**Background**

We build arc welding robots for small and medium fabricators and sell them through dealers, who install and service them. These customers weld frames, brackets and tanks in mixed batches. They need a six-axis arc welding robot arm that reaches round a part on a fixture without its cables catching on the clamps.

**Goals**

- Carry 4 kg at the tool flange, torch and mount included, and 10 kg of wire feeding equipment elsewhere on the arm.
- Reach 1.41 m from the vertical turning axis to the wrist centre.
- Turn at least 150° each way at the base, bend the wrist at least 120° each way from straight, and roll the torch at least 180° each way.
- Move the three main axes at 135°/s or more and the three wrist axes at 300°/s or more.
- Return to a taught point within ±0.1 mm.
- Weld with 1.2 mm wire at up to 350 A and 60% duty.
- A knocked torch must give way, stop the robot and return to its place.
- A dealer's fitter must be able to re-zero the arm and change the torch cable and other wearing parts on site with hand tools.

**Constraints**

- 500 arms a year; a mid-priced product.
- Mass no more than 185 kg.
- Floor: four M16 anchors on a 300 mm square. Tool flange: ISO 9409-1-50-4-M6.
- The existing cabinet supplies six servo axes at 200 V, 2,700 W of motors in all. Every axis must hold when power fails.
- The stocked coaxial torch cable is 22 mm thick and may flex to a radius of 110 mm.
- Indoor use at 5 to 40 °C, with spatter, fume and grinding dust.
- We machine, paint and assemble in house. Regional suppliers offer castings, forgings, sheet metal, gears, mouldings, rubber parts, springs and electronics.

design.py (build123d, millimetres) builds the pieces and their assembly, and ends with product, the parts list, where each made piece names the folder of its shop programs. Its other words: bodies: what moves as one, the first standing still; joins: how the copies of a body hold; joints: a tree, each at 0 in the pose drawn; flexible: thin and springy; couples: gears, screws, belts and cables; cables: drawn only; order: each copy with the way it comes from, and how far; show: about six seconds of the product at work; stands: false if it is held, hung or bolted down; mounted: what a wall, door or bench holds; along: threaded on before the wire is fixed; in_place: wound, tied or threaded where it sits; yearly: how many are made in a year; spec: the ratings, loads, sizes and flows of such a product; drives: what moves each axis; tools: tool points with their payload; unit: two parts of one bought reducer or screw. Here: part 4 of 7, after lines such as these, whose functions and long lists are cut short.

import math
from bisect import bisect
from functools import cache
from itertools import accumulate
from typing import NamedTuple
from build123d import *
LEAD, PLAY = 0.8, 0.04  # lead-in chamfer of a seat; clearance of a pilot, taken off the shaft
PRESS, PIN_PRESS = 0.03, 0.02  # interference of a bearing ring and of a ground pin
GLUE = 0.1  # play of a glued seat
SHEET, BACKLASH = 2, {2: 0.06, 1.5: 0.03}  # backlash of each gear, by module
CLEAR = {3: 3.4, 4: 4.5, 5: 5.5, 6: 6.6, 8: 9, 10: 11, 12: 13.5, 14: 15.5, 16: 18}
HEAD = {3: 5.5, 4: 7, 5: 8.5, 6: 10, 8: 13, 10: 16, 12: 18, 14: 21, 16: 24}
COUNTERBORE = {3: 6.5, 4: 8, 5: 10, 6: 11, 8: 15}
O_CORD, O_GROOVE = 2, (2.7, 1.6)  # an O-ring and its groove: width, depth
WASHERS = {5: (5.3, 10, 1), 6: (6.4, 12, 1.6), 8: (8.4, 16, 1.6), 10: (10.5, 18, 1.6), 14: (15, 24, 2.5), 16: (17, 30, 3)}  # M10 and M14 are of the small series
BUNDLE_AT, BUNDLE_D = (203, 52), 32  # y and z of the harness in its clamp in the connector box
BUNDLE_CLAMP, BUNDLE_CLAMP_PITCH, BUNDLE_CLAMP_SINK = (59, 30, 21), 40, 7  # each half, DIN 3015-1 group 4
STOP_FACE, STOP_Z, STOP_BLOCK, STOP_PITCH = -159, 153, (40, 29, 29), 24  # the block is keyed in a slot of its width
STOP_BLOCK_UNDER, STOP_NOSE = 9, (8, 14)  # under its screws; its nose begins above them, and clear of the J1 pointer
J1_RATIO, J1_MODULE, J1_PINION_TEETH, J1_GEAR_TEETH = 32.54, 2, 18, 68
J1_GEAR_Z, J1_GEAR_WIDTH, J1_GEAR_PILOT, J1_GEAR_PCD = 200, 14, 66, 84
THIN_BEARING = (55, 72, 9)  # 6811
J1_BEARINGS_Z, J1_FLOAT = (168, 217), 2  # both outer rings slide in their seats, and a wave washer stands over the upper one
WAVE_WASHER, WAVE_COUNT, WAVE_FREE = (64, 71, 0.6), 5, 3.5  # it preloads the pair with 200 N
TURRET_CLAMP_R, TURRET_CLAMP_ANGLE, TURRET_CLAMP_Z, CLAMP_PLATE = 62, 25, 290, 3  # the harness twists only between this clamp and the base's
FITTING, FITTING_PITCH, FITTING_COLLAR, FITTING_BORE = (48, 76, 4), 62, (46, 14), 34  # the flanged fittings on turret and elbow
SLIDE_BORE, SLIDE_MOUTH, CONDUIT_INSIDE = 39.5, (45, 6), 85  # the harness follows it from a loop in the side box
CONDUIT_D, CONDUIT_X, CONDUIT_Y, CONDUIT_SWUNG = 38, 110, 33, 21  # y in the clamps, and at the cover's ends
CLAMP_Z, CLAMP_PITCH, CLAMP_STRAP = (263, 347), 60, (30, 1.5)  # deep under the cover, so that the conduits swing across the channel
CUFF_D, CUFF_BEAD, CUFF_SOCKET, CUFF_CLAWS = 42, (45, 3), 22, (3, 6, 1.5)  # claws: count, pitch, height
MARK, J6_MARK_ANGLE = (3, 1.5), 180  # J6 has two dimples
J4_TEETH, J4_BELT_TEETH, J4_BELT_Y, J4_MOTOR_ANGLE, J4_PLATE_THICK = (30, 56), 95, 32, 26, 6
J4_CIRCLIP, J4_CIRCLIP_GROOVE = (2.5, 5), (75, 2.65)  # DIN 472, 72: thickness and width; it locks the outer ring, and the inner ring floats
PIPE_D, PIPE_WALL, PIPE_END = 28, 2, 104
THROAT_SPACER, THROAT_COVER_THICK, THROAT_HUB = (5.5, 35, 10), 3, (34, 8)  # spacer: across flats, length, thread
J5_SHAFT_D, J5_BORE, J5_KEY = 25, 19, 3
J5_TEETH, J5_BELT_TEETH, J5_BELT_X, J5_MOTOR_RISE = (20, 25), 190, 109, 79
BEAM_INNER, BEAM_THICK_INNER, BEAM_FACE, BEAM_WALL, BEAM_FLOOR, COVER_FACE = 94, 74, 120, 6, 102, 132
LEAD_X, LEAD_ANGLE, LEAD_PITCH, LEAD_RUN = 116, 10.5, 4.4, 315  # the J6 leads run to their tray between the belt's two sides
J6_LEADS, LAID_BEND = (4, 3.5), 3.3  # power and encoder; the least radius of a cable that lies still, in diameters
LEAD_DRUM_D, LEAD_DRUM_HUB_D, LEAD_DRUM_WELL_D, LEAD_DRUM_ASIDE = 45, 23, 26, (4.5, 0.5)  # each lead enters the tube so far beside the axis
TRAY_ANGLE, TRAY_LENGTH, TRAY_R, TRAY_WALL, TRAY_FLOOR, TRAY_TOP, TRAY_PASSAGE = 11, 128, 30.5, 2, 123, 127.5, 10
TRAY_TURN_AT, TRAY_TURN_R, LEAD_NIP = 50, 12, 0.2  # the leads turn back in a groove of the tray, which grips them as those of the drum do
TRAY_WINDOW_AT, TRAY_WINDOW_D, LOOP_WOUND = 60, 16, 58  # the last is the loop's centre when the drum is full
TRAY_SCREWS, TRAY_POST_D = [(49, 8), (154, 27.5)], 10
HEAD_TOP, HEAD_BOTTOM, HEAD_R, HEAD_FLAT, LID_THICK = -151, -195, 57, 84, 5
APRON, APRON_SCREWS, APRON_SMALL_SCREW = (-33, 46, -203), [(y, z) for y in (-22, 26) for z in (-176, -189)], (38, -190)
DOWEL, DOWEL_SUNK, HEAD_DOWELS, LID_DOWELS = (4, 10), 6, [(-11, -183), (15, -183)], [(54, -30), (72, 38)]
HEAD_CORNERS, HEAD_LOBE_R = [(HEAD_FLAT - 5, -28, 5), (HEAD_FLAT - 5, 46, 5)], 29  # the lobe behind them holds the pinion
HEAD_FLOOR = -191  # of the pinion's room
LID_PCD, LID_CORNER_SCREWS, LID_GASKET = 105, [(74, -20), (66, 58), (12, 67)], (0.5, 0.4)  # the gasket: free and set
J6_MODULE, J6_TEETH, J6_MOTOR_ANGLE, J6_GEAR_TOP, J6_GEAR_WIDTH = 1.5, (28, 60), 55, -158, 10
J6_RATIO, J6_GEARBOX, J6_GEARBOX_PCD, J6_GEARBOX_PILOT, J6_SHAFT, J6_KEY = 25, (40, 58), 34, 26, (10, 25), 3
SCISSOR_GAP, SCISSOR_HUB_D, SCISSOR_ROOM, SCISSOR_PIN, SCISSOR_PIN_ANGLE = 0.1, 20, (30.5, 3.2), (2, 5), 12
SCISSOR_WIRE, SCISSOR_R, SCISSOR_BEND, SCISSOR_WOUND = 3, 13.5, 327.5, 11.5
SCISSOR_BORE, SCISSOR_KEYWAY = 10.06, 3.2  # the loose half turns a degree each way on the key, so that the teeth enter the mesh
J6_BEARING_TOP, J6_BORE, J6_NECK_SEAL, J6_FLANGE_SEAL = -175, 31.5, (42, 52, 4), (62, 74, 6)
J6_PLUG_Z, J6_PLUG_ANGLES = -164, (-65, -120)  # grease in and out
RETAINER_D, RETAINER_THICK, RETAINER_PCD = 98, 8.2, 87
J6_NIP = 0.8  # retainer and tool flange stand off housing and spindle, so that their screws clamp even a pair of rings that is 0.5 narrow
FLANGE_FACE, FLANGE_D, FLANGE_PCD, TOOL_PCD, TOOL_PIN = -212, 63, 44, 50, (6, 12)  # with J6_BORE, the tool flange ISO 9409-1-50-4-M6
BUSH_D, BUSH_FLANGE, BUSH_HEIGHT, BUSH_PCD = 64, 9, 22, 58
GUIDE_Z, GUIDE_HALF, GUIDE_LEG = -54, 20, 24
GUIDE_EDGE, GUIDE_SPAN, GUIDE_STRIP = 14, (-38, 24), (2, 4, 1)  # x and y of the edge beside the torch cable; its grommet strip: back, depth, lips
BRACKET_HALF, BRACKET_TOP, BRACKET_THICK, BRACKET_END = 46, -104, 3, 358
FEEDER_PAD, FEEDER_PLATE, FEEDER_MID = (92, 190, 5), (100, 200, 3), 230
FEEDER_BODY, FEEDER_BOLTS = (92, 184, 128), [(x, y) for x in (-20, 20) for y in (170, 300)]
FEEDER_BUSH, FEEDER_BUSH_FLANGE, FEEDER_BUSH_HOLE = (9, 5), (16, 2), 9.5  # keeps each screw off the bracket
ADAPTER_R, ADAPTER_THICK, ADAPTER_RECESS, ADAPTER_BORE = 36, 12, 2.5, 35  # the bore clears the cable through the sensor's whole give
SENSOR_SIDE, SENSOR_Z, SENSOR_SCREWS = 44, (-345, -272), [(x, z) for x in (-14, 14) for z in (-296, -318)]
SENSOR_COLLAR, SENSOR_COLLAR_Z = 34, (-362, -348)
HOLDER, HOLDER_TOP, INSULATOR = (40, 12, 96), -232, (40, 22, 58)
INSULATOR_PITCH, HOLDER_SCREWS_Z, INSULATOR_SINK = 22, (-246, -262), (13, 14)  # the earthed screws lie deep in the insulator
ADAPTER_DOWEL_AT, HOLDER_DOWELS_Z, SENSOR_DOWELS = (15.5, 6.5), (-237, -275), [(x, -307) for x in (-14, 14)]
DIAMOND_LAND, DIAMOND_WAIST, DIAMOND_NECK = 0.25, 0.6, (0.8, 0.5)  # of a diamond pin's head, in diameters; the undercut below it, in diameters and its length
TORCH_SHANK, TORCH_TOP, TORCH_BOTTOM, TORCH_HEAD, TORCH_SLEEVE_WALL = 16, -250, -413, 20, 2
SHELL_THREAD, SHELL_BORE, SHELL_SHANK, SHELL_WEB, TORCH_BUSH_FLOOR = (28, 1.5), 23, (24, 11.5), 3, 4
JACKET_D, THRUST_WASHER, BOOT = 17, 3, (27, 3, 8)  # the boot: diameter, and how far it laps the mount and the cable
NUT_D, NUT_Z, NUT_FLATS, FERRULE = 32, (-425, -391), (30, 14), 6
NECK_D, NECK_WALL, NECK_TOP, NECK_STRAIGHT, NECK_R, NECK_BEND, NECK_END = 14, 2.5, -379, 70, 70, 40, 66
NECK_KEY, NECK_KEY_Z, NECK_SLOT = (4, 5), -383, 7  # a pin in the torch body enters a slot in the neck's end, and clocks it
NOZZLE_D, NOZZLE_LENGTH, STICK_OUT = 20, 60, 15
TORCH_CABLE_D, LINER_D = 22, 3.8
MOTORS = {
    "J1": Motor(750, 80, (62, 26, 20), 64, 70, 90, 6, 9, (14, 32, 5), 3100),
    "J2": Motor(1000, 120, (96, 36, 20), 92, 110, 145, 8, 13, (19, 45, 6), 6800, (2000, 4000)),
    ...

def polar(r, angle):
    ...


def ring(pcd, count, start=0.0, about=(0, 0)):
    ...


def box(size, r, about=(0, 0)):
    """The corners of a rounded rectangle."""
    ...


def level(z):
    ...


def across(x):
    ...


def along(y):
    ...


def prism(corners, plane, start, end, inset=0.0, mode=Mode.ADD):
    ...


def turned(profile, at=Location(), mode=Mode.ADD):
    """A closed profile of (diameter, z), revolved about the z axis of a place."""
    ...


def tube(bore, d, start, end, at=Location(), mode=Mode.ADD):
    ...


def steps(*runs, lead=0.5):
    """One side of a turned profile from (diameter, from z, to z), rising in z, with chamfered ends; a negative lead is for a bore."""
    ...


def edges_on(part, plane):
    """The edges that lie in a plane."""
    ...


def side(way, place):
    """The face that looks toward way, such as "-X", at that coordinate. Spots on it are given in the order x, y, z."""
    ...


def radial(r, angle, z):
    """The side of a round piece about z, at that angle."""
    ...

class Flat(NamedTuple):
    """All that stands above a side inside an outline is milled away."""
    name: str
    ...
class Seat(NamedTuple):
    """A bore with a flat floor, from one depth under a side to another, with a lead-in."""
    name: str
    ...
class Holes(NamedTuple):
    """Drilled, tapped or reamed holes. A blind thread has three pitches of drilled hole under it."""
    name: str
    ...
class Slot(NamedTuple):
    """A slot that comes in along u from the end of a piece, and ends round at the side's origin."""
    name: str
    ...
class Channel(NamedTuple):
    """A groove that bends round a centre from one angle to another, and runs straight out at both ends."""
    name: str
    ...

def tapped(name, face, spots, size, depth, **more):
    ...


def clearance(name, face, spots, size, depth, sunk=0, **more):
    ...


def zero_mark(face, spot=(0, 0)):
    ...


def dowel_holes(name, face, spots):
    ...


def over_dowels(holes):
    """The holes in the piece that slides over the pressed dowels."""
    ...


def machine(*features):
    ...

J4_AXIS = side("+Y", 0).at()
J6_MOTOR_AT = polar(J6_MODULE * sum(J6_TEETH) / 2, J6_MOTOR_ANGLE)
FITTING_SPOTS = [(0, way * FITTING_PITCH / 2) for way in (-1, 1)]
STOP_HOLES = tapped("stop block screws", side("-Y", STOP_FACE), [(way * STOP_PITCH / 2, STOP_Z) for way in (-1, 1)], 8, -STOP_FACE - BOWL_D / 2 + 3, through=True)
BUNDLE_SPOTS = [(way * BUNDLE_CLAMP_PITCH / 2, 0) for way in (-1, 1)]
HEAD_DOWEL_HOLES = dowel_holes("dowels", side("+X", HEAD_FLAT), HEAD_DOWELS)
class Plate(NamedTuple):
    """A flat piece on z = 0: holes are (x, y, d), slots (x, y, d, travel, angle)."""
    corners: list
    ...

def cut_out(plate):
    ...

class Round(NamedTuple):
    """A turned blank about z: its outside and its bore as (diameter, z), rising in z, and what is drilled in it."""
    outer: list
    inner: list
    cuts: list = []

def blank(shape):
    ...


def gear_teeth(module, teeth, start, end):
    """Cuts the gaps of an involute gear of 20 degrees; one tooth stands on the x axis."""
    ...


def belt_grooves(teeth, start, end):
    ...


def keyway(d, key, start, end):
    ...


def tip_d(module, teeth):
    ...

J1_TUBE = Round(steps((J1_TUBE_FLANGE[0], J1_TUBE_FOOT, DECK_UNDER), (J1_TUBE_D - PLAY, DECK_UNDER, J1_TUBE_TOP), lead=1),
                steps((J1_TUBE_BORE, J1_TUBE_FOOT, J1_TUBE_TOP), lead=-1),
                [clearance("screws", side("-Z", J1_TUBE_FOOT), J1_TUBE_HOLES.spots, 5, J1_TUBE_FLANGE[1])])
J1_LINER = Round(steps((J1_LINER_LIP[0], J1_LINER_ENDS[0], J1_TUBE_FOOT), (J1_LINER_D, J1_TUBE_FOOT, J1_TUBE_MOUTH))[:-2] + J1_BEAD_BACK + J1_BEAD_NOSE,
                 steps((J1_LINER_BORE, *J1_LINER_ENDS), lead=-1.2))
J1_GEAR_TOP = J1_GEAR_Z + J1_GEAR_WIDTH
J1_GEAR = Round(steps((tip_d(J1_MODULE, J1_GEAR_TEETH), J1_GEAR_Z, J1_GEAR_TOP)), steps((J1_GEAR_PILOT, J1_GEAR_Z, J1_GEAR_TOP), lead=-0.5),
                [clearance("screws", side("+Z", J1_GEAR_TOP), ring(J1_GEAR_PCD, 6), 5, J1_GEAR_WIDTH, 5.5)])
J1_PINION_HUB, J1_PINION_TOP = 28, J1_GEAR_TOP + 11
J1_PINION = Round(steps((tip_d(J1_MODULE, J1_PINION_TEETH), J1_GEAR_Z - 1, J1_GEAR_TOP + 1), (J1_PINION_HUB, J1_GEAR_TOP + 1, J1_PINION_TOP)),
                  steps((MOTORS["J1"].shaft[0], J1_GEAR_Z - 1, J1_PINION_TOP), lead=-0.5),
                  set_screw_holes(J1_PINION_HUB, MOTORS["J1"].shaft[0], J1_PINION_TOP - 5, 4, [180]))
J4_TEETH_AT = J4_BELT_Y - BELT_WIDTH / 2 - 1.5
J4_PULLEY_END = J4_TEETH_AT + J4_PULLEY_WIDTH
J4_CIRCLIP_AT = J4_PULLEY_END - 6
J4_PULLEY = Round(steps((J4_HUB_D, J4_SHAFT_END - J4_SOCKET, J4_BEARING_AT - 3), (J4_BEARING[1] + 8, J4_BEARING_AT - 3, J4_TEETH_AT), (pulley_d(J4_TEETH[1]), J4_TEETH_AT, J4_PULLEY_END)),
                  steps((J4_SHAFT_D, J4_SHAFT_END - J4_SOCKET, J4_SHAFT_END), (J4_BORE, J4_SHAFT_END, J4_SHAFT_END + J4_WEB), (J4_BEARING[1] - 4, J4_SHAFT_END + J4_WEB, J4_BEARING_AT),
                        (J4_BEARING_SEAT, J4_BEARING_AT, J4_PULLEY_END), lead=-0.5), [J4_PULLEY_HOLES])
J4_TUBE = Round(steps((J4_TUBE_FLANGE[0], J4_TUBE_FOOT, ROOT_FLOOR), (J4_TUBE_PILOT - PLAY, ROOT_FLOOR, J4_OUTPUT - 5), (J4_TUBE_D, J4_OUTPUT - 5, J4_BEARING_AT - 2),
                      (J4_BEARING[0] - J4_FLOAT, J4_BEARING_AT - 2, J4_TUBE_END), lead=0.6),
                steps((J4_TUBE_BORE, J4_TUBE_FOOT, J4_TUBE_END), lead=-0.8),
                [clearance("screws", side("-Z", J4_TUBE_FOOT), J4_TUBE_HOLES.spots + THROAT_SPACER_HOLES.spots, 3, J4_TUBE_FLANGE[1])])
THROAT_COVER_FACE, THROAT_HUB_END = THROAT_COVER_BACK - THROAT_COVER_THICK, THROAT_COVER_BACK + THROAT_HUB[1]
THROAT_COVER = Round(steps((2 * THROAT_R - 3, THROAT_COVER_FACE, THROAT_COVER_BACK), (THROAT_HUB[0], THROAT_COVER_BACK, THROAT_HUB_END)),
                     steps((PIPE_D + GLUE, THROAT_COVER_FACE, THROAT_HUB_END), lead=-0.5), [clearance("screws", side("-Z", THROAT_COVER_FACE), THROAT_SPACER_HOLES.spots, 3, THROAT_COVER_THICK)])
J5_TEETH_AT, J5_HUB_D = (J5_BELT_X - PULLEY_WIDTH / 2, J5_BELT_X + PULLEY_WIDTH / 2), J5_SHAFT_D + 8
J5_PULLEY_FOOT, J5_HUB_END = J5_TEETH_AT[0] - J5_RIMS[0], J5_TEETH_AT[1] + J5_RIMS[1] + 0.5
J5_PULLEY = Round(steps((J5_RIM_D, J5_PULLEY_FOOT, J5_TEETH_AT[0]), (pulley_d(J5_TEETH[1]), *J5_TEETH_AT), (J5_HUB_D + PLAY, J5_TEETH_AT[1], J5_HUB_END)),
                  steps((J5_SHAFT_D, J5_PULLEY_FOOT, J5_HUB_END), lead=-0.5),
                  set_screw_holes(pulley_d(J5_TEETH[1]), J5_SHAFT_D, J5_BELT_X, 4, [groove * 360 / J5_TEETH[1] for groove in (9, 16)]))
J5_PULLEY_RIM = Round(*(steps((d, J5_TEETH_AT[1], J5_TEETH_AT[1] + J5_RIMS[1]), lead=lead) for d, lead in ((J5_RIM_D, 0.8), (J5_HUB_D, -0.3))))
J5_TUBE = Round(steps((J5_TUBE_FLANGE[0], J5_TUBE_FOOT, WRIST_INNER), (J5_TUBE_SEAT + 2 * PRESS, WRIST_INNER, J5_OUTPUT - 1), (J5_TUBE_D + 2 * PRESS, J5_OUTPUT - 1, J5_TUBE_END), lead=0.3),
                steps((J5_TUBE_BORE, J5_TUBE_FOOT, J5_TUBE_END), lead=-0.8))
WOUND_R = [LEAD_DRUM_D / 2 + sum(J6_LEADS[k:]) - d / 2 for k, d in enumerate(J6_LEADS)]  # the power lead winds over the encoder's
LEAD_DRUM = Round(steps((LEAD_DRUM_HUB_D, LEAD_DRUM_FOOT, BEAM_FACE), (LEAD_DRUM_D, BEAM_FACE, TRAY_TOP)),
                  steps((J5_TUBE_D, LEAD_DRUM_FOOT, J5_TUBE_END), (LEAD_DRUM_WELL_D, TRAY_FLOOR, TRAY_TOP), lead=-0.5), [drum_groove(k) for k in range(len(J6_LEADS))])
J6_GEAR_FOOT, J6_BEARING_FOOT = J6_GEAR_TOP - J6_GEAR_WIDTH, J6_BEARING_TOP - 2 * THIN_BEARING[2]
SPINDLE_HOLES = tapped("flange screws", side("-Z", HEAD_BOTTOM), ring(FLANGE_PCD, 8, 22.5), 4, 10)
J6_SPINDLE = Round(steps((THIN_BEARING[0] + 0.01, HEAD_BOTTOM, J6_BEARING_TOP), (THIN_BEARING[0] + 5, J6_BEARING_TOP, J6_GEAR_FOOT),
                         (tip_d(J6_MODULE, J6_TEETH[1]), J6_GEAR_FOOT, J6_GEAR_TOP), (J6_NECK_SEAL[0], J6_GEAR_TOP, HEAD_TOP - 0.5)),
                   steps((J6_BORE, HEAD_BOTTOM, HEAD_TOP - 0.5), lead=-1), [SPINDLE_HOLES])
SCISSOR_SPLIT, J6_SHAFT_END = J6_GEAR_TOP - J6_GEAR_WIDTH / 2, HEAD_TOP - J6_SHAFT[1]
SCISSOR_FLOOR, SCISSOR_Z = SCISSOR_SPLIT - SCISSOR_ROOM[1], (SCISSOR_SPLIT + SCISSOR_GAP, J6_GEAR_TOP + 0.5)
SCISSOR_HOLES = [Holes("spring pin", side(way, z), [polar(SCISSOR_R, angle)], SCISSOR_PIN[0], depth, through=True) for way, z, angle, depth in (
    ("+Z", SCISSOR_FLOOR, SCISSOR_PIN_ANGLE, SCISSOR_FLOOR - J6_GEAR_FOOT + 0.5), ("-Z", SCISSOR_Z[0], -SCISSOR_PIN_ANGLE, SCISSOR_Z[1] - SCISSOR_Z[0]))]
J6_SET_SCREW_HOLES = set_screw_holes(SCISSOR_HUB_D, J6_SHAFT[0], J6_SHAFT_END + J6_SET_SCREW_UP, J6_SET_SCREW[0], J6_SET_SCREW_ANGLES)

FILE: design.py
J6_PINION = Round(steps((SCISSOR_HUB_D, J6_SHAFT_END, J6_GEAR_FOOT - 0.5), (tip_d(J6_MODULE, J6_TEETH[0]), J6_GEAR_FOOT - 0.5, SCISSOR_SPLIT)),  # set flush with the shaft's end
                  steps((J6_SHAFT[0], J6_SHAFT_END, SCISSOR_FLOOR), (SCISSOR_ROOM[0], SCISSOR_FLOOR, SCISSOR_SPLIT), lead=-0.5), SCISSOR_HOLES[:1] + J6_SET_SCREW_HOLES)
J6_SCISSOR = Round(steps((tip_d(J6_MODULE, J6_TEETH[0]), *SCISSOR_Z)), steps((SCISSOR_BORE, *SCISSOR_Z), lead=-0.3), SCISSOR_HOLES[1:])
RETAINER_TOP = HEAD_BOTTOM - J6_NIP
RETAINER_FOOT = RETAINER_TOP - RETAINER_THICK
RETAINER_MARK, FLANGE_MARK = zero_mark(radial(RETAINER_D / 2, J6_MARK_ANGLE, RETAINER_FOOT + 3)), zero_mark(radial(FLANGE_D / 2, J6_MARK_ANGLE, RETAINER_FOOT - 3.5))
J6_RETAINER = Round(steps((RETAINER_D, RETAINER_FOOT, RETAINER_TOP), (THIN_BEARING[1] - PLAY, RETAINER_TOP, J6_BEARING_FOOT)),
                    steps((J6_FLANGE_SEAL[1], RETAINER_FOOT, RETAINER_FOOT + J6_FLANGE_SEAL[2]), (THIN_BEARING[1] - 6, RETAINER_FOOT + J6_FLANGE_SEAL[2], J6_BEARING_FOOT), lead=-0.5),
                    [clearance("screws", side("-Z", RETAINER_FOOT), ring(RETAINER_PCD, 6, 30), 4, RETAINER_THICK, 4.4), RETAINER_MARK])
TOOL_HOLES = tapped("tool screws", side("-Z", FLANGE_FACE), ring(TOOL_PCD, 4, 45), 6, 9)
TOOL_PIN_HOLE = Holes("pin hole", TOOL_HOLES.side, [(TOOL_PCD / 2, 0)], TOOL_PIN[0] + 0.01, TOOL_PIN[1] - DOWEL_SUNK + 1, "ream")
FLANGE_HOLES = clearance("spindle screws", TOOL_HOLES.side, SPINDLE_HOLES.spots, 4, HEAD_BOTTOM - FLANGE_FACE, 4.5)
TOOL_FLANGE = Round(steps((FLANGE_D - PLAY, FLANGE_FACE, RETAINER_FOOT - 1), (J6_FLANGE_SEAL[0], RETAINER_FOOT - 1, J6_BEARING_FOOT), lead=0.8),
                    steps((J6_BORE, FLANGE_FACE, HEAD_BOTTOM - J6_NIP), (THIN_BEARING[0] + PLAY, HEAD_BOTTOM - J6_NIP, J6_BEARING_FOOT), lead=-0.3), [FLANGE_HOLES, TOOL_HOLES, TOOL_PIN_HOLE, FLANGE_MARK])
BUSH_HOLES = clearance("screws", side("+Z", HEAD_TOP + BUSH_FLANGE), ring(BUSH_PCD, 3, 60), 3, BUSH_FLANGE)
CABLE_BUSH = Round([(BUSH_D, HEAD_TOP), (BUSH_D, HEAD_TOP + BUSH_FLANGE), (BUSH_D - 18, HEAD_TOP + BUSH_FLANGE), (TORCH_CABLE_D + 10, HEAD_TOP + BUSH_HEIGHT)],
                   steps((TORCH_CABLE_D + 4, HEAD_TOP, HEAD_TOP + BUSH_HEIGHT), lead=-1), [BUSH_HOLES])


def spanner_flats(face, flats, height):
    return [Flat("spanner flat", face, box((16, 2 * flats), 6, (way * (flats / 2 + 8), 0)), height) for way in (-1, 1)]


PLUG_THREAD, PLUG_DEPTH = (12, 1), 16
NECK_O_CORD, NECK_O_SEAT = 1.5, (17.8, 1.2)  # the ferrule squeezes this O-ring, which keeps the gas in
SHELL_SHOULDER, TORCH_BORE, SLEEVE_D = SENSOR_COLLAR_Z[0], PLUG_THREAD[0] - PLUG_THREAD[1], TORCH_SHANK + 2 * TORCH_SLEEVE_WALL
SHELL_TOP, CLAMP_SCREW_Z, SHANK_FLAT = SHELL_SHOULDER + SHELL_SHANK[1], SHELL_SHOULDER + 6, SHELL_SHANK[0] / 2 - 0.5
TORCH_BUSH_TOP = SHELL_SHOULDER - SHELL_WEB
TORCH_HEAD_TOP, TORCH_SLEEVE_TOP = TORCH_BUSH_TOP - TORCH_BUSH_FLOOR, TORCH_TOP - 0.5
FERRULE_FOOT, NUT_THREAD_END = TORCH_BOTTOM - FERRULE, TORCH_BOTTOM - 2
NUT_FLOOR, NUT_BORE = FERRULE_FOOT - THRUST_WASHER, SHELL_THREAD[0] - SHELL_THREAD[1]
NECK_KEY_HOLE = Holes("key pin", radial(TORCH_HEAD / 2, 0, NECK_KEY_Z), [(0, 0)], NECK_KEY[0] - PIN_PRESS, NECK_KEY[1] - 1, "ream", through=True)
TORCH_BODY = Round(steps((TORCH_HEAD, TORCH_BOTTOM, TORCH_HEAD_TOP), (TORCH_SHANK - GLUE, TORCH_HEAD_TOP, TORCH_TOP), lead=0.2),
                   [(NECK_O_SEAT[0], TORCH_BOTTOM), (NECK_O_SEAT[0], TORCH_BOTTOM + NECK_O_SEAT[1]), (NECK_D + 0.1, TORCH_BOTTOM + NECK_O_SEAT[1]), (NECK_D + 0.1, NECK_TOP + 1),
                    (TORCH_BORE, NECK_TOP + 1), (TORCH_BORE, TORCH_TOP - PLUG_DEPTH), (PLUG_THREAD[0], TORCH_TOP - PLUG_DEPTH), (PLUG_THREAD[0], TORCH_TOP)], [NECK_KEY_HOLE])
TORCH_BUSH = Round(steps((SHELL_BORE - GLUE, FERRULE_FOOT + 0.5, TORCH_BUSH_TOP), lead=0.3),  # it runs on over the ferrule
                   steps((TORCH_HEAD + GLUE, FERRULE_FOOT + 0.5, TORCH_HEAD_TOP), (TORCH_SHANK, TORCH_HEAD_TOP, TORCH_BUSH_TOP), lead=-0.3))

TORCH_SHELL = Round(steps((SHELL_THREAD[0], TORCH_BOTTOM, NUT_Z[1]), (SHELL_THREAD[0] - 2.2, NUT_Z[1], NUT_Z[1] + 3), (SHELL_THREAD[0] + 1, NUT_Z[1] + 3, SHELL_SHOULDER),
                          (SHELL_SHANK[0] - PLAY, SHELL_SHOULDER, SHELL_TOP), lead=0.8),
                    steps((SHELL_BORE, TORCH_BOTTOM, TORCH_BUSH_TOP), (SLEEVE_D + GLUE, TORCH_BUSH_TOP, SHELL_TOP), lead=-0.3),
                    [Flat("set screw flat", side("+X", SHANK_FLAT), box((30, 8), 3.5, (0, CLAMP_SCREW_Z)), 2)])
NECK_NUT = Round(steps((NUT_D, *NUT_Z), lead=1),
                 [(JACKET_D + 1, NUT_Z[0]), (JACKET_D + 1, NUT_FLOOR), (NUT_BORE, NUT_FLOOR), (NUT_BORE, NUT_THREAD_END), (SHELL_THREAD[0], NUT_THREAD_END), (SHELL_THREAD[0], NUT_Z[1])],
                 spanner_flats(side("-Z", NUT_Z[0] + NUT_FLATS[1]), *NUT_FLATS))
NECK_FERRULE = Round(steps((TORCH_HEAD, FERRULE_FOOT, TORCH_BOTTOM), lead=0.2), steps((NECK_D + 0.1, FERRULE_FOOT, TORCH_BOTTOM), lead=-0.3))
NECK_WASHER = Round(steps((NUT_BORE - 0.5, NUT_FLOOR, FERRULE_FOOT), lead=0.3), steps((JACKET_D + 0.2, NUT_FLOOR, FERRULE_FOOT), lead=-0.2))
# The pieces at the neck's end are drawn from that end, z along the wire. Holder, sleeve and nozzle screw on one another
HOLDER_THREAD, HOLDER_COLLAR, HOLDER_FLATS, HOLDER_NOSE, HOLDER_END, TIP_THREAD = (10, 1, 12), 3, 12, 8.5, 38, 8
SLEEVE_THREAD, SLEEVE_END, RELIEF = (17, 1), 24, (1.6, 2)  # a thread's relief: under its diameter, length
GAS_HOLES = [Holes("gas hole", radial(HOLDER_NOSE / 2, angle, SLEEVE_END + 3), [(0, 0)], 2, 3, through=True) for angle in (0, 120, 240)]
HOLDER_NECK = HOLDER_THREAD[0] - RELIEF[0]
TIP_HOLDER = Round(steps((HOLDER_THREAD[0], -HOLDER_THREAD[2], -RELIEF[1]), (HOLDER_NECK, -RELIEF[1], 0), (NECK_D, 0, HOLDER_COLLAR), (HOLDER_NECK, HOLDER_COLLAR, HOLDER_COLLAR + RELIEF[1]),
                         (HOLDER_THREAD[0], HOLDER_COLLAR + RELIEF[1], SLEEVE_END), (HOLDER_NOSE, SLEEVE_END, HOLDER_END)),
                   [(5, -HOLDER_THREAD[2]), (5, HOLDER_END - TIP_THREAD), (6, HOLDER_END - TIP_THREAD), (6, HOLDER_END)],
                   GAS_HOLES + spanner_flats(side("-Z", HOLDER_COLLAR + 0.5), HOLDER_FLATS, HOLDER_COLLAR + 1))
NOZZLE_FOOT, SLEEVE_SKIRT = HOLDER_COLLAR + 3, -6  # the sleeve's skirt covers the holder's collar, and laps the jacket
NOZZLE_SLEEVE = Round(steps((NOZZLE_D, SLEEVE_SKIRT, NOZZLE_FOOT), (SLEEVE_THREAD[0] - RELIEF[0], NOZZLE_FOOT, NOZZLE_FOOT + RELIEF[1]),
                            (SLEEVE_THREAD[0], NOZZLE_FOOT + RELIEF[1], SLEEVE_END), lead=0.3),
                      [(JACKET_D + 0.1, SLEEVE_SKIRT), (JACKET_D + 0.1, HOLDER_COLLAR), (HOLDER_THREAD[0], HOLDER_COLLAR), (HOLDER_THREAD[0], SLEEVE_END)])
NOZZLE_END, NOZZLE_BORE, NOZZLE_THREAD_END = NOZZLE_FOOT + NOZZLE_LENGTH, SLEEVE_THREAD[0] - SLEEVE_THREAD[1], SLEEVE_END + 2
GAS_NOZZLE = Round([(NOZZLE_D, NOZZLE_FOOT), (NOZZLE_D, NOZZLE_END - 18), (NOZZLE_D - 2, NOZZLE_END)],
                   [(SLEEVE_THREAD[0], NOZZLE_FOOT), (SLEEVE_THREAD[0], NOZZLE_THREAD_END), (NOZZLE_BORE, NOZZLE_THREAD_END), (NOZZLE_BORE, NOZZLE_END)])


def turned_piece(shape):
    with BuildPart() as piece:
        blank(shape)
        machine(*shape.cuts)
    return piece.part


def make_j1_guide_tube():
    return turned_piece(J1_TUBE)


def make_j1_liner():
    return turned_piece(J1_LINER)


def make_j1_centre_gear():
    with BuildPart() as gear:
        blank(J1_GEAR)
        machine(*J1_GEAR.cuts)
        gear_teeth(J1_MODULE, J1_GEAR_TEETH, J1_GEAR_Z, J1_GEAR_TOP)
    return gear.part


def make_j1_pinion():
    with BuildPart() as pinion:
        blank(J1_PINION)
        keyway(MOTORS["J1"].shaft[0], MOTORS["J1"].shaft[2], J1_GEAR_Z - 1, J1_PINION_TOP)
        machine(*J1_PINION.cuts)
        gear_teeth(J1_MODULE, J1_PINION_TEETH, J1_GEAR_Z - 1, J1_GEAR_TOP + 1)
    return pinion.part


def make_j4_pulley():
    with BuildPart() as pulley:
        blank(J4_PULLEY)
        belt_grooves(J4_TEETH[1], J4_TEETH_AT, J4_PULLEY_END)
        tube(0, J4_CIRCLIP_GROOVE[0], J4_CIRCLIP_AT, J4_CIRCLIP_AT + J4_CIRCLIP_GROOVE[1], mode=Mode.SUBTRACT)
        machine(*J4_PULLEY.cuts)
    return pulley.part


def make_j4_guide_tube():
    return turned_piece(J4_TUBE)


def make_throat_cover():
    return turned_piece(THROAT_COVER)


def make_cable_pipe():
    """Parts the torch cable from the wrist's leads."""
    with BuildPart() as pipe:
        tube(PIPE_D - 2 * PIPE_WALL, PIPE_D, THROAT_COVER_FACE, PIPE_END)
    return pipe.part


def make_j5_pulley_flange():
    return turned_piece(J5_PULLEY_RIM)


def make_j5_pulley():
    with BuildPart() as pulley:
        blank(J5_PULLEY)
        belt_grooves(J5_TEETH[1], *J5_TEETH_AT)
        keyway(J5_SHAFT_D, J5_KEY, J5_PULLEY_FOOT, J5_HUB_END)
        machine(*J5_PULLEY.cuts)
    return pulley.part


def make_j5_guide_tube():
    """Keeps the J6 leads off the wave generator, which spins round them."""
    return turned_piece(J5_TUBE)


def make_lead_drum():
    return turned_piece(LEAD_DRUM)


def make_j6_spindle():
    with BuildPart() as spindle:
        blank(J6_SPINDLE)
        machine(*J6_SPINDLE.cuts)
        gear_teeth(J6_MODULE, J6_TEETH[1], J6_GEAR_FOOT, J6_GEAR_TOP)
    return spindle.part


def make_j6_pinion():
    with BuildPart() as pinion:
        blank(J6_PINION)
        keyway(J6_SHAFT[0], J6_KEY, J6_SHAFT_END, SCISSOR_FLOOR)
        machine(*J6_PINION.cuts)
        gear_teeth(J6_MODULE, J6_TEETH[0], J6_GEAR_FOOT - 0.5, SCISSOR_SPLIT)
    return pinion.part


def make_j6_scissor_gear():
    with BuildPart() as gear:
        blank(J6_SCISSOR)
        keyway(J6_SHAFT[0], SCISSOR_KEYWAY, *SCISSOR_Z)
        machine(*J6_SCISSOR.cuts)
        gear_teeth(J6_MODULE, J6_TEETH[0], *SCISSOR_Z)
    return gear.part


SCISSOR_START = 180 - SCISSOR_BEND / 2


def make_scissor_spring():
    """An open ring whose ends pinch the two pins."""
    with BuildPart() as spring:
        with BuildSketch(Plane((*polar(SCISSOR_R, SCISSOR_START), 0), (0, 0, 1), (*polar(1, SCISSOR_START + 90), 0))):
            Circle(SCISSOR_WIRE / 2)
        revolve(axis=Axis.Z, revolution_arc=SCISSOR_BEND)
    return spring.part


def make_j6_retainer():
    return turned_piece(J6_RETAINER)


def make_tool_flange():
    return turned_piece(TOOL_FLANGE)


def make_cable_bush():
    return turned_piece(CABLE_BUSH)


def make_torch_body():
    return turned_piece(TORCH_BODY)


def make_torch_bush():
    return turned_piece(TORCH_BUSH)


def make_torch_sleeve():
    with BuildPart() as sleeve:
        tube(TORCH_SHANK, SLEEVE_D, TORCH_BUSH_TOP, TORCH_SLEEVE_TOP)
    return sleeve.part


def make_torch_shell():
    return turned_piece(TORCH_SHELL)


def make_neck_washer():
    return turned_piece(NECK_WASHER)


def make_neck_nut():
    return turned_piece(NECK_NUT)


def make_neck_ferrule():
    return turned_piece(NECK_FERRULE)


def make_tip_holder():
    return turned_piece(TIP_HOLDER)


def make_nozzle_sleeve():
    return turned_piece(NOZZLE_SLEEVE)


def make_gas_nozzle():
    return turned_piece(GAS_NOZZLE)


TORCH_TIP = Pos(0, NECK_R, NECK_TOP - NECK_STRAIGHT) * Rot(NECK_BEND, 0, 0) * Pos(0, -NECK_R, -NECK_END) * Rot(180, 0, 0)
NECK_KEY_SLOT = Slot("key slot", radial(NECK_D / 2, 0, NECK_TOP - NECK_SLOT + NECK_KEY[0] / 2), NECK_KEY[0] + 0.02, NECK_SLOT + 2, NECK_WALL + 1)


def swan_neck(bore, d, top):
    """A tube along the neck, from that height to its end."""
    with BuildPart() as swept:
        with BuildLine(Plane.YZ):
            Line((0, top), (0, NECK_TOP - NECK_STRAIGHT))
            swan = JernArc((0, NECK_TOP - NECK_STRAIGHT), (0, -1), NECK_R, NECK_BEND)
            PolarLine(swan @ 1, NECK_END, NECK_BEND - 90)
        with BuildSketch(level(top)):
            Circle(d / 2)
            Circle(bore / 2, mode=Mode.SUBTRACT)
        sweep()
    return swept.part


def make_neck_jacket():
    return swan_neck(NECK_D, JACKET_D, FERRULE_FOOT)


def make_torch_neck():
    with BuildPart() as neck:
        add(swan_neck(NECK_D - 2 * NECK_WALL, NECK_D, NECK_TOP))
        tube(0, HOLDER_THREAD[0], -HOLDER_THREAD[2] - 2, 0, TORCH_TIP, Mode.SUBTRACT)
        machine(NECK_KEY_SLOT)
    return neck.part


# ================================================================ Pieces milled from the block
class Block(NamedTuple):
    """An outline between two heights, and what is milled and drilled in it."""
    corners: list
    low: float
    high: float
    cuts: list


def milled(shape):
    with BuildPart() as piece:
        prism(shape.corners, level, shape.low, shape.high)
        machine(*shape.cuts)
    return piece.part


HEAD_OUTLINE = [(0, 0, HEAD_R), *HEAD_CORNERS, (*J6_MOTOR_AT, HEAD_LOBE_R)]
HOUSING_TOP, LID_SCREWS = HEAD_TOP - LID_THICK - LID_GASKET[1], ring(LID_PCD, 8, 90)[:-1] + LID_CORNER_SCREWS
HEAD_DECK, HEAD_UNDER = side("+Z", HOUSING_TOP), side("-Z", HEAD_BOTTOM)
GEAR_ROOM, GEAR_ROOM_D, PINION_ROOM_D = HOUSING_TOP - J6_GEAR_FOOT + 2, tip_d(J6_MODULE, J6_TEETH[1]) + 2, tip_d(J6_MODULE, J6_TEETH[0]) + 3
HEAD_LID_HOLES, LID_DOWEL_HOLES = tapped("lid screws", HEAD_DECK, LID_SCREWS, 3, 8), dowel_holes("lid dowels", HEAD_DECK, LID_DOWELS)
HEAD_HOLES = tapped("wrist screws", side("+X", HEAD_FLAT), APRON_SCREWS, 5, 12.5)
HEAD_SMALL_HOLE = tapped("small wrist screw", HEAD_HOLES.side, [APRON_SMALL_SCREW], 3, 8)
J6_PLUG_HOLES = [tapped("grease plug", radial(HEAD_R, angle, J6_PLUG_Z), [(0, 0)], 5, 10, through=True, above=1) for angle in J6_PLUG_ANGLES]
J6_HOUSING = Block(HEAD_OUTLINE, HEAD_BOTTOM, HOUSING_TOP, [
    Seat("bearing seat", HEAD_UNDER, THIN_BEARING[1], 0, J6_BEARING_TOP - HEAD_BOTTOM),
    Seat("shoulder", HEAD_UNDER, THIN_BEARING[1] - 6, J6_BEARING_TOP - HEAD_BOTTOM, J6_GEAR_FOOT - HEAD_BOTTOM, lead=0),
    tapped("retainer screws", HEAD_UNDER, J6_RETAINER.cuts[0].spots, 4, 9), *J6_PLUG_HOLES,
    Seat("gear room", HEAD_DECK, GEAR_ROOM_D, 0, GEAR_ROOM, lead=0), Seat("pinion room", HEAD_DECK, PINION_ROOM_D, 0, HOUSING_TOP - HEAD_FLOOR, J6_MOTOR_AT, 0),
    HEAD_LID_HOLES, LID_DOWEL_HOLES, HEAD_HOLES, HEAD_SMALL_HOLE, HEAD_DOWEL_HOLES])
J6_GASKET = Plate(HEAD_OUTLINE, LID_GASKET[0], [(*spot, 3.2) for spot in LID_SCREWS] + [(*spot, DOWEL[0] + 0.2) for spot in LID_DOWELS], windows=[[
    (0, 0, GEAR_ROOM_D / 2), (*polar(55, J6_MOTOR_ANGLE - 28), -6), (*J6_MOTOR_AT, PINION_ROOM_D / 2), (*polar(55, J6_MOTOR_ANGLE + 28), -6)]])
LID_UNDER = side("-Z", HEAD_TOP - LID_THICK)
GEARBOX_HOLES = clearance("gearbox screws", LID_UNDER, ring(J6_GEARBOX_PCD, 4, 45, J6_MOTOR_AT), 3, LID_THICK, 3.2)
LID_SCREW_HOLES = clearance("screws", side("+Z", HEAD_TOP), LID_SCREWS, 3, LID_THICK, 3.2)
J6_LID = Block(HEAD_OUTLINE, HEAD_TOP - LID_THICK, HEAD_TOP, [
    Seat("seal seat", LID_UNDER, J6_NECK_SEAL[1], 0, J6_NECK_SEAL[2], lead=0.3),
    Seat("spindle hole", LID_UNDER, J6_NECK_SEAL[0] + 2, J6_NECK_SEAL[2], LID_THICK + 0.5, lead=0),
    Seat("gearbox pilot", LID_UNDER, J6_GEARBOX_PILOT, 0, LID_THICK + 0.5, J6_MOTOR_AT, 0), GEARBOX_HOLES,
    over_dowels(LID_DOWEL_HOLES)._replace(side=LID_UNDER, depth=LID_THICK, through=True),
    LID_SCREW_HOLES, tapped("bush screws", LID_SCREW_HOLES.side, BUSH_HOLES.spots, 3, LID_THICK, through=True)])
ADAPTER_FOOT, HOLDER_Y = FLANGE_FACE - ADAPTER_THICK, SENSOR_SIDE / 2
INSULATOR_Y, INSULATOR_FOOT = HOLDER_Y + HOLDER[1], ADAPTER_FOOT - INSULATOR[2]
INSULATOR_MID, ADAPTER_TOP = INSULATOR_Y + INSULATOR[1] / 2, FLANGE_FACE + ADAPTER_RECESS
INSULATOR_SPOTS = [(way * INSULATOR_PITCH / 2, INSULATOR_MID) for way in (-1, 1)]
ADAPTER_HOLES = clearance("flange screws", side("-Z", ADAPTER_FOOT), TOOL_HOLES.spots, 6, ADAPTER_THICK, 6.5)
ADAPTER_PIN_HOLE = Holes("flange pin", side("+Z", FLANGE_FACE), TOOL_PIN_HOLE.spots, TOOL_PIN[0] - PIN_PRESS, DOWEL_SUNK, "ream")
# Dowels are pressed into the adapter and the holder, and slip into the insulator and the sensor.
# The one beside the flange's spigot and the sensor's second one are diamond pins, with their lands square to the line from spigot or dowel.
ADAPTER_DOWEL_HOLES = dowel_holes("insulator dowels", ADAPTER_HOLES.side, [(way * ADAPTER_DOWEL_AT[0], INSULATOR_MID + way * ADAPTER_DOWEL_AT[1]) for way in (-1, 1)])
HOLDER_DOWEL_HOLES = dowel_holes("insulator dowels", side("-Z", 0), [(0, z) for z in HOLDER_DOWELS_Z])
SENSOR_DOWEL_HOLES = dowel_holes("sensor dowels", side("+Z", HOLDER[1]), SENSOR_DOWELS)
TORCH_ADAPTER = Block([(0, 0, ADAPTER_R), (INSULATOR[0] / 2 - 4, INSULATOR_Y + INSULATOR[1] - 4, 4), (4 - INSULATOR[0] / 2, INSULATOR_Y + INSULATOR[1] - 4, 4)], ADAPTER_FOOT, ADAPTER_TOP, [
    Seat("flange recess", side("+Z", ADAPTER_TOP), FLANGE_D, 0, ADAPTER_RECESS, lead=0.5), ADAPTER_PIN_HOLE,
    Seat("cable hole", ADAPTER_HOLES.side, ADAPTER_BORE, 0, ADAPTER_THICK + 0.5), ADAPTER_HOLES, ADAPTER_DOWEL_HOLES,
    tapped("insulator screws", ADAPTER_HOLES.side, INSULATOR_SPOTS, 6, ADAPTER_TOP - ADAPTER_FOOT, through=True)])
INSULATOR_HOLES = Holes("adapter screws", side("-Z", INSULATOR_FOOT), INSULATOR_SPOTS, CLEAR[6], INSULATOR[2], through=True, head=INSULATOR_SINK)
HOLDER_HOLES = clearance("holder screws", side("+Y", INSULATOR_Y + INSULATOR[1]), [(0, z) for z in HOLDER_SCREWS_Z], 6, INSULATOR[1])
TORCH_INSULATOR = Block(box(INSULATOR[:2], 4, (0, INSULATOR_MID)), INSULATOR_FOOT, ADAPTER_FOOT, [
    INSULATOR_HOLES, HOLDER_HOLES, over_dowels(ADAPTER_DOWEL_HOLES), over_dowels(HOLDER_DOWEL_HOLES)._replace(side=side("-Y", INSULATOR_Y))])
SENSOR_HOLES = clearance("sensor screws", side("+Z", HOLDER[1]), SENSOR_SCREWS, 5, HOLDER[1])
SENSOR_HOLDER = Block(box(HOLDER[::2], 6, (0, HOLDER_TOP - HOLDER[2] / 2)), 0, HOLDER[1], [
    SENSOR_HOLES, SENSOR_DOWEL_HOLES, HOLDER_DOWEL_HOLES, tapped("insulator screws", SENSOR_HOLES.side, HOLDER_HOLES.spots, 6, HOLDER[1], through=True)])
STOP_BLOCK_HOLES = clearance("screws", side("+Z", STOP_BLOCK[1]), [(x, 0) for x, _ in STOP_HOLES.spots], 8, STOP_BLOCK[1])
STOP_BLOCK_FACE = (STOP_BLOCK[0] - 0.1, STOP_BLOCK[2]), (0, STOP_BLOCK[2] / 2 - STOP_BLOCK_UNDER)
J1_STOP_BLOCK = Block(box(STOP_BLOCK_FACE[0], 5, STOP_BLOCK_FACE[1]), 0, STOP_BLOCK[1], [
    STOP_BLOCK_HOLES, Flat("pointer's way", side("-Z", STOP_NOSE[1]), box((2 * STOP_BLOCK[0], 30), 8, (0, STOP_NOSE[0] + 15)), STOP_NOSE[1])])
FEEDER_INSULATOR = Block(box(FEEDER_PAD[:2], 6, (0, FEEDER_MID)), BRACKET_TOP, BRACKET_TOP + FEEDER_PAD[2],
                         [Holes("bushes", side("+Z", BRACKET_TOP + FEEDER_PAD[2]), FEEDER_BOLTS, FEEDER_BUSH_HOLE, FEEDER_PAD[2], through=True)])

TRAY_FACE, TRAY_DEPTH, TRAY_THICK = side("+Z", TRAY_TOP), TRAY_TOP - TRAY_FLOOR, TRAY_TOP - BEAM_FACE
TRAY_TURN, LOOP_ROOM_AT = (TRAY_TURN_AT, WOUND_R[1] - TRAY_TURN_R), TRAY_TURN_AT + 5
TRAY_GROOVE = Channel("groove for both leads", TRAY_FACE, TRAY_TURN, TRAY_TURN_R + J6_LEADS[0] / 2, (90, 270), 10, sum(J6_LEADS) - LEAD_NIP, TRAY_DEPTH)
LOOP_ROOM = [(0, TRAY_PASSAGE / 2 - TRAY_R, TRAY_PASSAGE / 2), (TRAY_LENGTH, 0, TRAY_R), (LOOP_ROOM_AT + 5, TRAY_R - 5, 5), (LOOP_ROOM_AT - 5, TRAY_PASSAGE - TRAY_R + 5, -5)]
TRAY_HOLES = clearance("screws", TRAY_FACE, TRAY_SCREWS, 3, TRAY_THICK, 3.2)
LEAD_TRAY = Block([(0, 0, TRAY_R + TRAY_WALL), (TRAY_LENGTH, 0, TRAY_R + TRAY_WALL), (*TRAY_SCREWS[1], TRAY_POST_D / 2)], BEAM_FACE, TRAY_TOP, [
    Seat("drum room", TRAY_FACE, 2 * TRAY_R, 0, TRAY_DEPTH, lead=0), Seat("drum hole", TRAY_FACE, LEAD_DRUM_D + 2, TRAY_DEPTH, TRAY_THICK + 0.5, lead=0),
    Flat("loop room", side("+Z", TRAY_FLOOR), LOOP_ROOM, TRAY_DEPTH),
    Seat("lead window", TRAY_FACE, TRAY_WINDOW_D, 0, TRAY_THICK + 0.5, (TRAY_WINDOW_AT, TRAY_TURN[1] - TRAY_GROOVE.r), 0), TRAY_GROOVE, TRAY_HOLES])


def make_j6_housing():
    return milled(J6_HOUSING)


def make_j6_gasket():
    return cut_out(J6_GASKET)


def make_j6_lid():
    return milled(J6_LID)


def make_torch_adapter():
    return milled(TORCH_ADAPTER)


def make_torch_insulator():
    return milled(TORCH_INSULATOR)


def make_sensor_holder():
    return milled(SENSOR_HOLDER)


def make_stop_block():
    return milled(J1_STOP_BLOCK)


def make_lead_tray():
    """The forearm's cover is its lid."""
    return milled(LEAD_TRAY)


def make_feeder_insulator():
    return milled(FEEDER_INSULATOR)


# ================================================================ Standard parts
def hexagon(flats, start, end, mode=Mode.ADD):
    prism([(*spot, 0) for spot in ring(flats / math.cos(math.pi / 6), 6)], level, start, end, mode=mode)


KEY = {3: 2.5, 4: 3, 5: 4, 6: 5, 8: 6, 10: 8, 14: 12, 16: 14}


@cache
def make_screw(standard, d, length):
    """ISO4762 socket cap, ISO7380 button head or ISO4026 set screw."""
    with BuildPart() as screw:
        shank = [(0, -length), (d - 2 * min(0.6, 0.12 * d), -length), (d, min(0.6, 0.12 * d) - length), (d, 0)]
        if standard == "ISO4762":
            turned(shank + [(HEAD[d], 0), (HEAD[d], 0.9 * d), (0.9 * HEAD[d], d), (0, d)])
            hexagon(KEY[d], 0.45 * d, d, Mode.SUBTRACT)
        elif standard == "ISO7380":
            turned(shank + [(1.9 * d, 0), (1.9 * d, 0.1 * d), (1.5 * d, 0.36 * d), (0.8 * d, 0.55 * d), (0, 0.55 * d)])
            hexagon(0.6 * d, 0.2 * d, d, Mode.SUBTRACT)
        else:
            turned(shank + [(0, 0)])
            hexagon(d / 2, -0.45 * min(d, length), 0, Mode.SUBTRACT)
    return screw.part


@cache
def make_washer(size):
    with BuildPart() as washer:
        tube(*WASHERS[size][:2], 0, WASHERS[size][2])
    return washer.part


@cache
def make_nut(d, flats, height, insert=0):
    with BuildPart() as nut:
        hexagon(flats, 0, height)
        if insert:
            turned([(d, height), (flats - 0.6, height), (flats - 2, height + insert), (d, height + insert)])
        tube(0, d, 0, height, mode=Mode.SUBTRACT)
    return nut.part


@cache
def make_pin(d, length):
    with BuildPart() as pin:
        turned([(0, 0), *steps((d, 0, length), lead=d / 10), (0, length)])
    return pin.part


def make_diamond_pin(d, length):
    """Round where it is pressed in. Its head bears on two lands, toward +y and -y, so that it clocks a piece and leaves it free along x."""
    land, waist = DIAMOND_LAND * d / 2, DIAMOND_WAIST * d / 2
    with BuildPart() as pin:
        add(make_pin(d, length))
        for way in (-1, 1):
            prism([(way * x, way * y, 0) for x, y in ((waist, 0), (land, -d / 2), (d, -d / 2), (d, d / 2), (land, d / 2))], level, DOWEL_SUNK, length, mode=Mode.SUBTRACT)
        tube(DIAMOND_NECK[0] * d, 2 * d, DOWEL_SUNK - DIAMOND_NECK[1], DOWEL_SUNK, mode=Mode.SUBTRACT)
    return pin.part


@cache
def make_spring_pin(d, length):
    """Coiled, so that it grips in a hole that was drilled before hardening."""
    with BuildPart() as pin:
        turned([(0.6 * d, 0), *steps((d + PIN_PRESS, 0, length), lead=d / 10), (0.6 * d, length)])
    return pin.part


SPACER_THREAD = tapped("screw", side("+Z", THROAT_SPACER[1]), [(0, 0)], 3, 7)


def make_stud(d, length):
    """A self-clinching stud, whose head sinks flush into the sheet."""
    with BuildPart() as stud:
        tube(0, d, 0, length)
    return stud.part


@cache
def make_throat_spacer():
    """Its stud points to -z."""
    flats, length, stud = THROAT_SPACER
    with BuildPart() as spacer:
        hexagon(flats, 0, length)
        tube(0, 3, -stud, 0)
        machine(SPACER_THREAD)
    return spacer.part


def make_circlip():
    """In its groove, with the two eyes for the pliers."""
    (thick, wide), d = J4_CIRCLIP, J4_CIRCLIP_GROOVE[0]
    eyes = [polar(d / 2 - 5.5, way * 14) for way in (-1, 1)]
    with BuildPart() as circlip:
        with BuildSketch():
            Circle(d / 2)
            with Locations((1, 0)):
                Circle(d / 2 - wide, mode=Mode.SUBTRACT)
            with Locations(*eyes):
                Circle(3.5)
                Circle(1.5, mode=Mode.SUBTRACT)
            with Locations((d / 2, 0)):
                Rectangle(d / 2, 9, mode=Mode.SUBTRACT)
        extrude(amount=thick)
    return circlip.part


RING_WALL, RACE_DEPTH = 2.7, 0.8


def ball_row(bore, outside, width, play=0.0, mode=Mode.ADD):
    with Locations((0, 0, width / 2)):
        Torus((bore + outside) / 4, (outside - bore) / 4 - RING_WALL + RACE_DEPTH + play, mode=mode)


@cache
def make_inner_ring(bore, outside, width):
    with BuildPart() as inner:
        tube(bore, bore + 2 * RING_WALL, 0, width)
        ball_row(bore, outside, width, 0.05, Mode.SUBTRACT)
    return inner.part


@cache
def make_outer_ring(bore, outside, width):
    """With the balls and seals between the rings."""
    with BuildPart() as outer:
        tube(outside - 2 * RING_WALL, outside, 0, width)
        tube(bore + 2 * RING_WALL + 0.1, outside - 2 * RING_WALL, 0.3, width - 0.3)
        ball_row(bore, outside, width)
    return outer.part


def make_wave_washer():
    bore, outside, t = WAVE_WASHER
    swing = (J1_FLOAT + 0.3 - t) / 2
    rims = [Edge.make_spline([Vector(*polar(d / 2, angle), (J1_FLOAT - t) / 2 + polar(swing, WAVE_COUNT * angle)[0]) for angle in range(0, 360, 6)], periodic=True, parameters=list(range(61)))
            for d in (bore, outside)]
    with BuildPart() as washer:
        add(Solid.extrude(Face.make_surface_from_curves(*rims), (0, 0, t)))
    return washer.part


def make_shaft_seal(bore, outside, width):
    """Drawn free: the rubber rim is larger than its seat, and the lip smaller than its shaft."""
    tight, lip = outside + 0.3, bore - 0.5
    with BuildPart() as seal:
        turned([(bore + 0.4, 0), (tight, 0), (tight, width), (outside - 3, width), (outside - 3, 1.5), (bore + 2.4, 1.5), (bore + 2.4, width - 1), (bore + 0.4, width - 1), (lip, width - 2)])
    return seal.part


def make_o_ring(bore, cord=O_CORD):
    with BuildPart() as o_ring:
        Torus((bore + cord) / 2, cord / 2)
    return o_ring.part


def o_groove(bore, face, way, spot=(0, 0)):
    """A groove for an O-ring in a face; way is the side on which the metal lies."""
    tube(bore + O_CORD - O_GROOVE[0], bore + O_CORD + O_GROOVE[0], face, face + way * O_GROOVE[1], Pos(*spot), Mode.SUBTRACT)


def cable_holes(holes, reach):
    for x, y, d in holes:
        tube(0, d, -reach, reach, Pos(x, y), Mode.SUBTRACT)


def make_grommet(hole, wall, holes=(), lip=1.6):
    """Pushed in from +z until its lip springs out behind the wall. It has a hole (x, y, d) for each cable, and is slit to take them"""
    with BuildPart() as grommet:
        turned([(0, -wall - 3), (hole - 1, -wall - 3), (hole + lip, -wall), (hole + 0.4, -wall), (hole + 0.4, 0), (hole + 5, 0), (hole + 4, 2), (0, 2)])
        cable_holes(holes, wall + 4)
    return grommet.part


def make_guide_grommet():
    """A nylon strip, glued over the cable guide's edge."""
    (back, depth, lip), middle = GUIDE_STRIP, GUIDE_Z - SHEET / 2
    with BuildPart() as strip:
        prism([(GUIDE_EDGE, middle, back), *((GUIDE_EDGE + depth, middle + way * (SHEET / 2 + lip), 0) for way in (-1, 1))], along, *GUIDE_SPAN)
        prism(box((2 * depth, SHEET), 0, (GUIDE_EDGE + depth, middle)), along, *GUIDE_SPAN, mode=Mode.SUBTRACT)
    return strip.part


def make_clamp_insert(holes):
    """The rubber cushion that the harness clamp squeezes round each cable."""
    half, d = BUNDLE_CLAMP[1] / 2, BUNDLE_D + 0.8
    with BuildPart() as insert:
        turned([(0, -half - 2), (d + 6, -half - 2), (d + 6, -half), (d, -half), (d, half), (d + 6, half), (d + 6, half + 2), (0, half + 2)])
        cable_holes(holes, half + 3)
    return insert.part


def make_wall_insert(hole, wall, holes):
    """A slit rubber plug, pushed in from +z, that grips the cables in a hole and shuts it."""
    with BuildPart() as insert:
        turned([(0, -wall), *steps((hole + 0.6, -wall, 0)), (0, 0)])
        cable_holes(holes, wall + 1)
    return insert.part


CUFF_END = CLAMP_STRAP[0] / 2 + CUFF_BEAD[1]
CUFF_FLOOR = CUFF_END - CUFF_SOCKET


def make_cuff(holes):
    """Lies under a saddle between its two beads, with its socket toward +z."""
    (count, pitch, height), half, bead, d = CUFF_CLAWS, CLAMP_STRAP[0] / 2, CUFF_BEAD[0], CUFF_D + 0.6
    claws = [point for z in (CUFF_END - 4 - k * pitch for k in range(count)) for point in ((CONDUIT_D, z), (CONDUIT_D - 2 * height, z - 2), (CONDUIT_D - 2 * height, z - 3), (CONDUIT_D, z - 3))]
    with BuildPart() as cuff:
        turned([(0, -CUFF_END), *steps((bead, -CUFF_END, -half), (d, -half, half), (bead, half, CUFF_END)), (CONDUIT_D + 3, CUFF_END), *claws, (CONDUIT_D, CUFF_FLOOR), (0, CUFF_FLOOR)])
        cable_holes(holes, CUFF_END)
    return cuff.part


CLAMP_PLATE_THREADS = tapped("screws", side("+Z", BUNDLE_CLAMP_SINK - 1), BUNDLE_SPOTS, 6, BUNDLE_CLAMP_SINK - 1 + CLAMP_PLATE, through=True)


def make_clamp_plate():
    """The nut plate of a pipe clamp; its nuts stand up into the clamp's counterbores."""
    with BuildPart() as plate:
        prism(box(BUNDLE_CLAMP[:2], 2), level, -CLAMP_PLATE, 0)
        for spot in BUNDLE_SPOTS:
            tube(0, COUNTERBORE[6] - 0.5, 0, BUNDLE_CLAMP_SINK - 1, Pos(*spot))
        machine(CLAMP_PLATE_THREADS)
    return plate.part


@cache
def make_clamp_half():
    """Drawn from the joint of the two halves."""
    with BuildPart() as half:
        prism(box(BUNDLE_CLAMP[:2], 4), level, 0, BUNDLE_CLAMP[2])
        tube(0, BUNDLE_D, -BUNDLE_CLAMP[1], BUNDLE_CLAMP[1], J4_AXIS, Mode.SUBTRACT)
        machine(clearance("screws", side("+Z", BUNDLE_CLAMP[2]), BUNDLE_SPOTS, 6, BUNDLE_CLAMP[2], BUNDLE_CLAMP_SINK))
    return half.part


def make_conduit_flange(bore):
    with BuildPart() as flange:
        prism(box(FITTING[:2], 10), level, 0, FITTING[2])
        tube(0, bore, 0, FITTING[2], mode=Mode.SUBTRACT)
        machine(clearance("screws", side("+Z", FITTING[2]), FITTING_SPOTS, 5, FITTING[2]))
    return flange.part


def make_conduit_guide():
    """The conduit slides through it, and bends over its rounded mouth."""
    (mouth, height), foot = SLIDE_MOUTH, FITTING[2]
    with BuildPart() as guide:
        turned([(SLIDE_BORE, foot), (FITTING[0], foot), (FITTING[0], foot + height), (mouth - 3, foot + height)])
        fillet(edges_on(guide.part, level(foot + height)), 1.4)
    return guide.part


def make_conduit_collar():
    """Its claws lock between the turns of the conduit."""
    d, top = FITTING_COLLAR[0], FITTING[2] + FITTING_COLLAR[1]
    with BuildPart() as collar:
        turned([(FITTING_BORE, FITTING[2]), (d, FITTING[2]), (d, top - 2), (d - 3, top), (CONDUIT_D, top), (CONDUIT_D, FITTING[2] + 2), (FITTING_BORE, FITTING[2] + 2)])
    return collar.part


@cache
def make_lead_clip():
    """Pushed into the forearm's floor, with the leads running along x through its head."""
    head = [(way * LEAD_PITCH / 2, LEAD_X - BEAM_FLOOR, 3.1) for way in (-1, 1)]
    with BuildPart() as clip:
        turned([(0, -6.5), (4, -6.5), (5.1, -5), (5.1, 0), (11, 0), (11, 2), (5, 3), (4, head[0][1] - 2.5), (0, head[0][1] - 2.5)])
        prism(head, across, -2.5, 2.5)
        prism(head, across, -3, 3, 1, Mode.SUBTRACT)
    return clip.part


LUG_THICK, LUG_REACH = 0.8, 14


@cache
def make_ring_lug():
    """The lead comes in along -y."""
    with BuildPart() as lug:
        prism([(0, 0, 4.7), (0, 1 - LUG_REACH, 1)], level, 0, LUG_THICK)
        tube(0, 4.4, -LUG_REACH, -7, side("+Y", 0).at(0, 2.3))
        tube(0, 5.3, 0, LUG_THICK, mode=Mode.SUBTRACT)
    return lug.part


COUPLER_EAR = 7
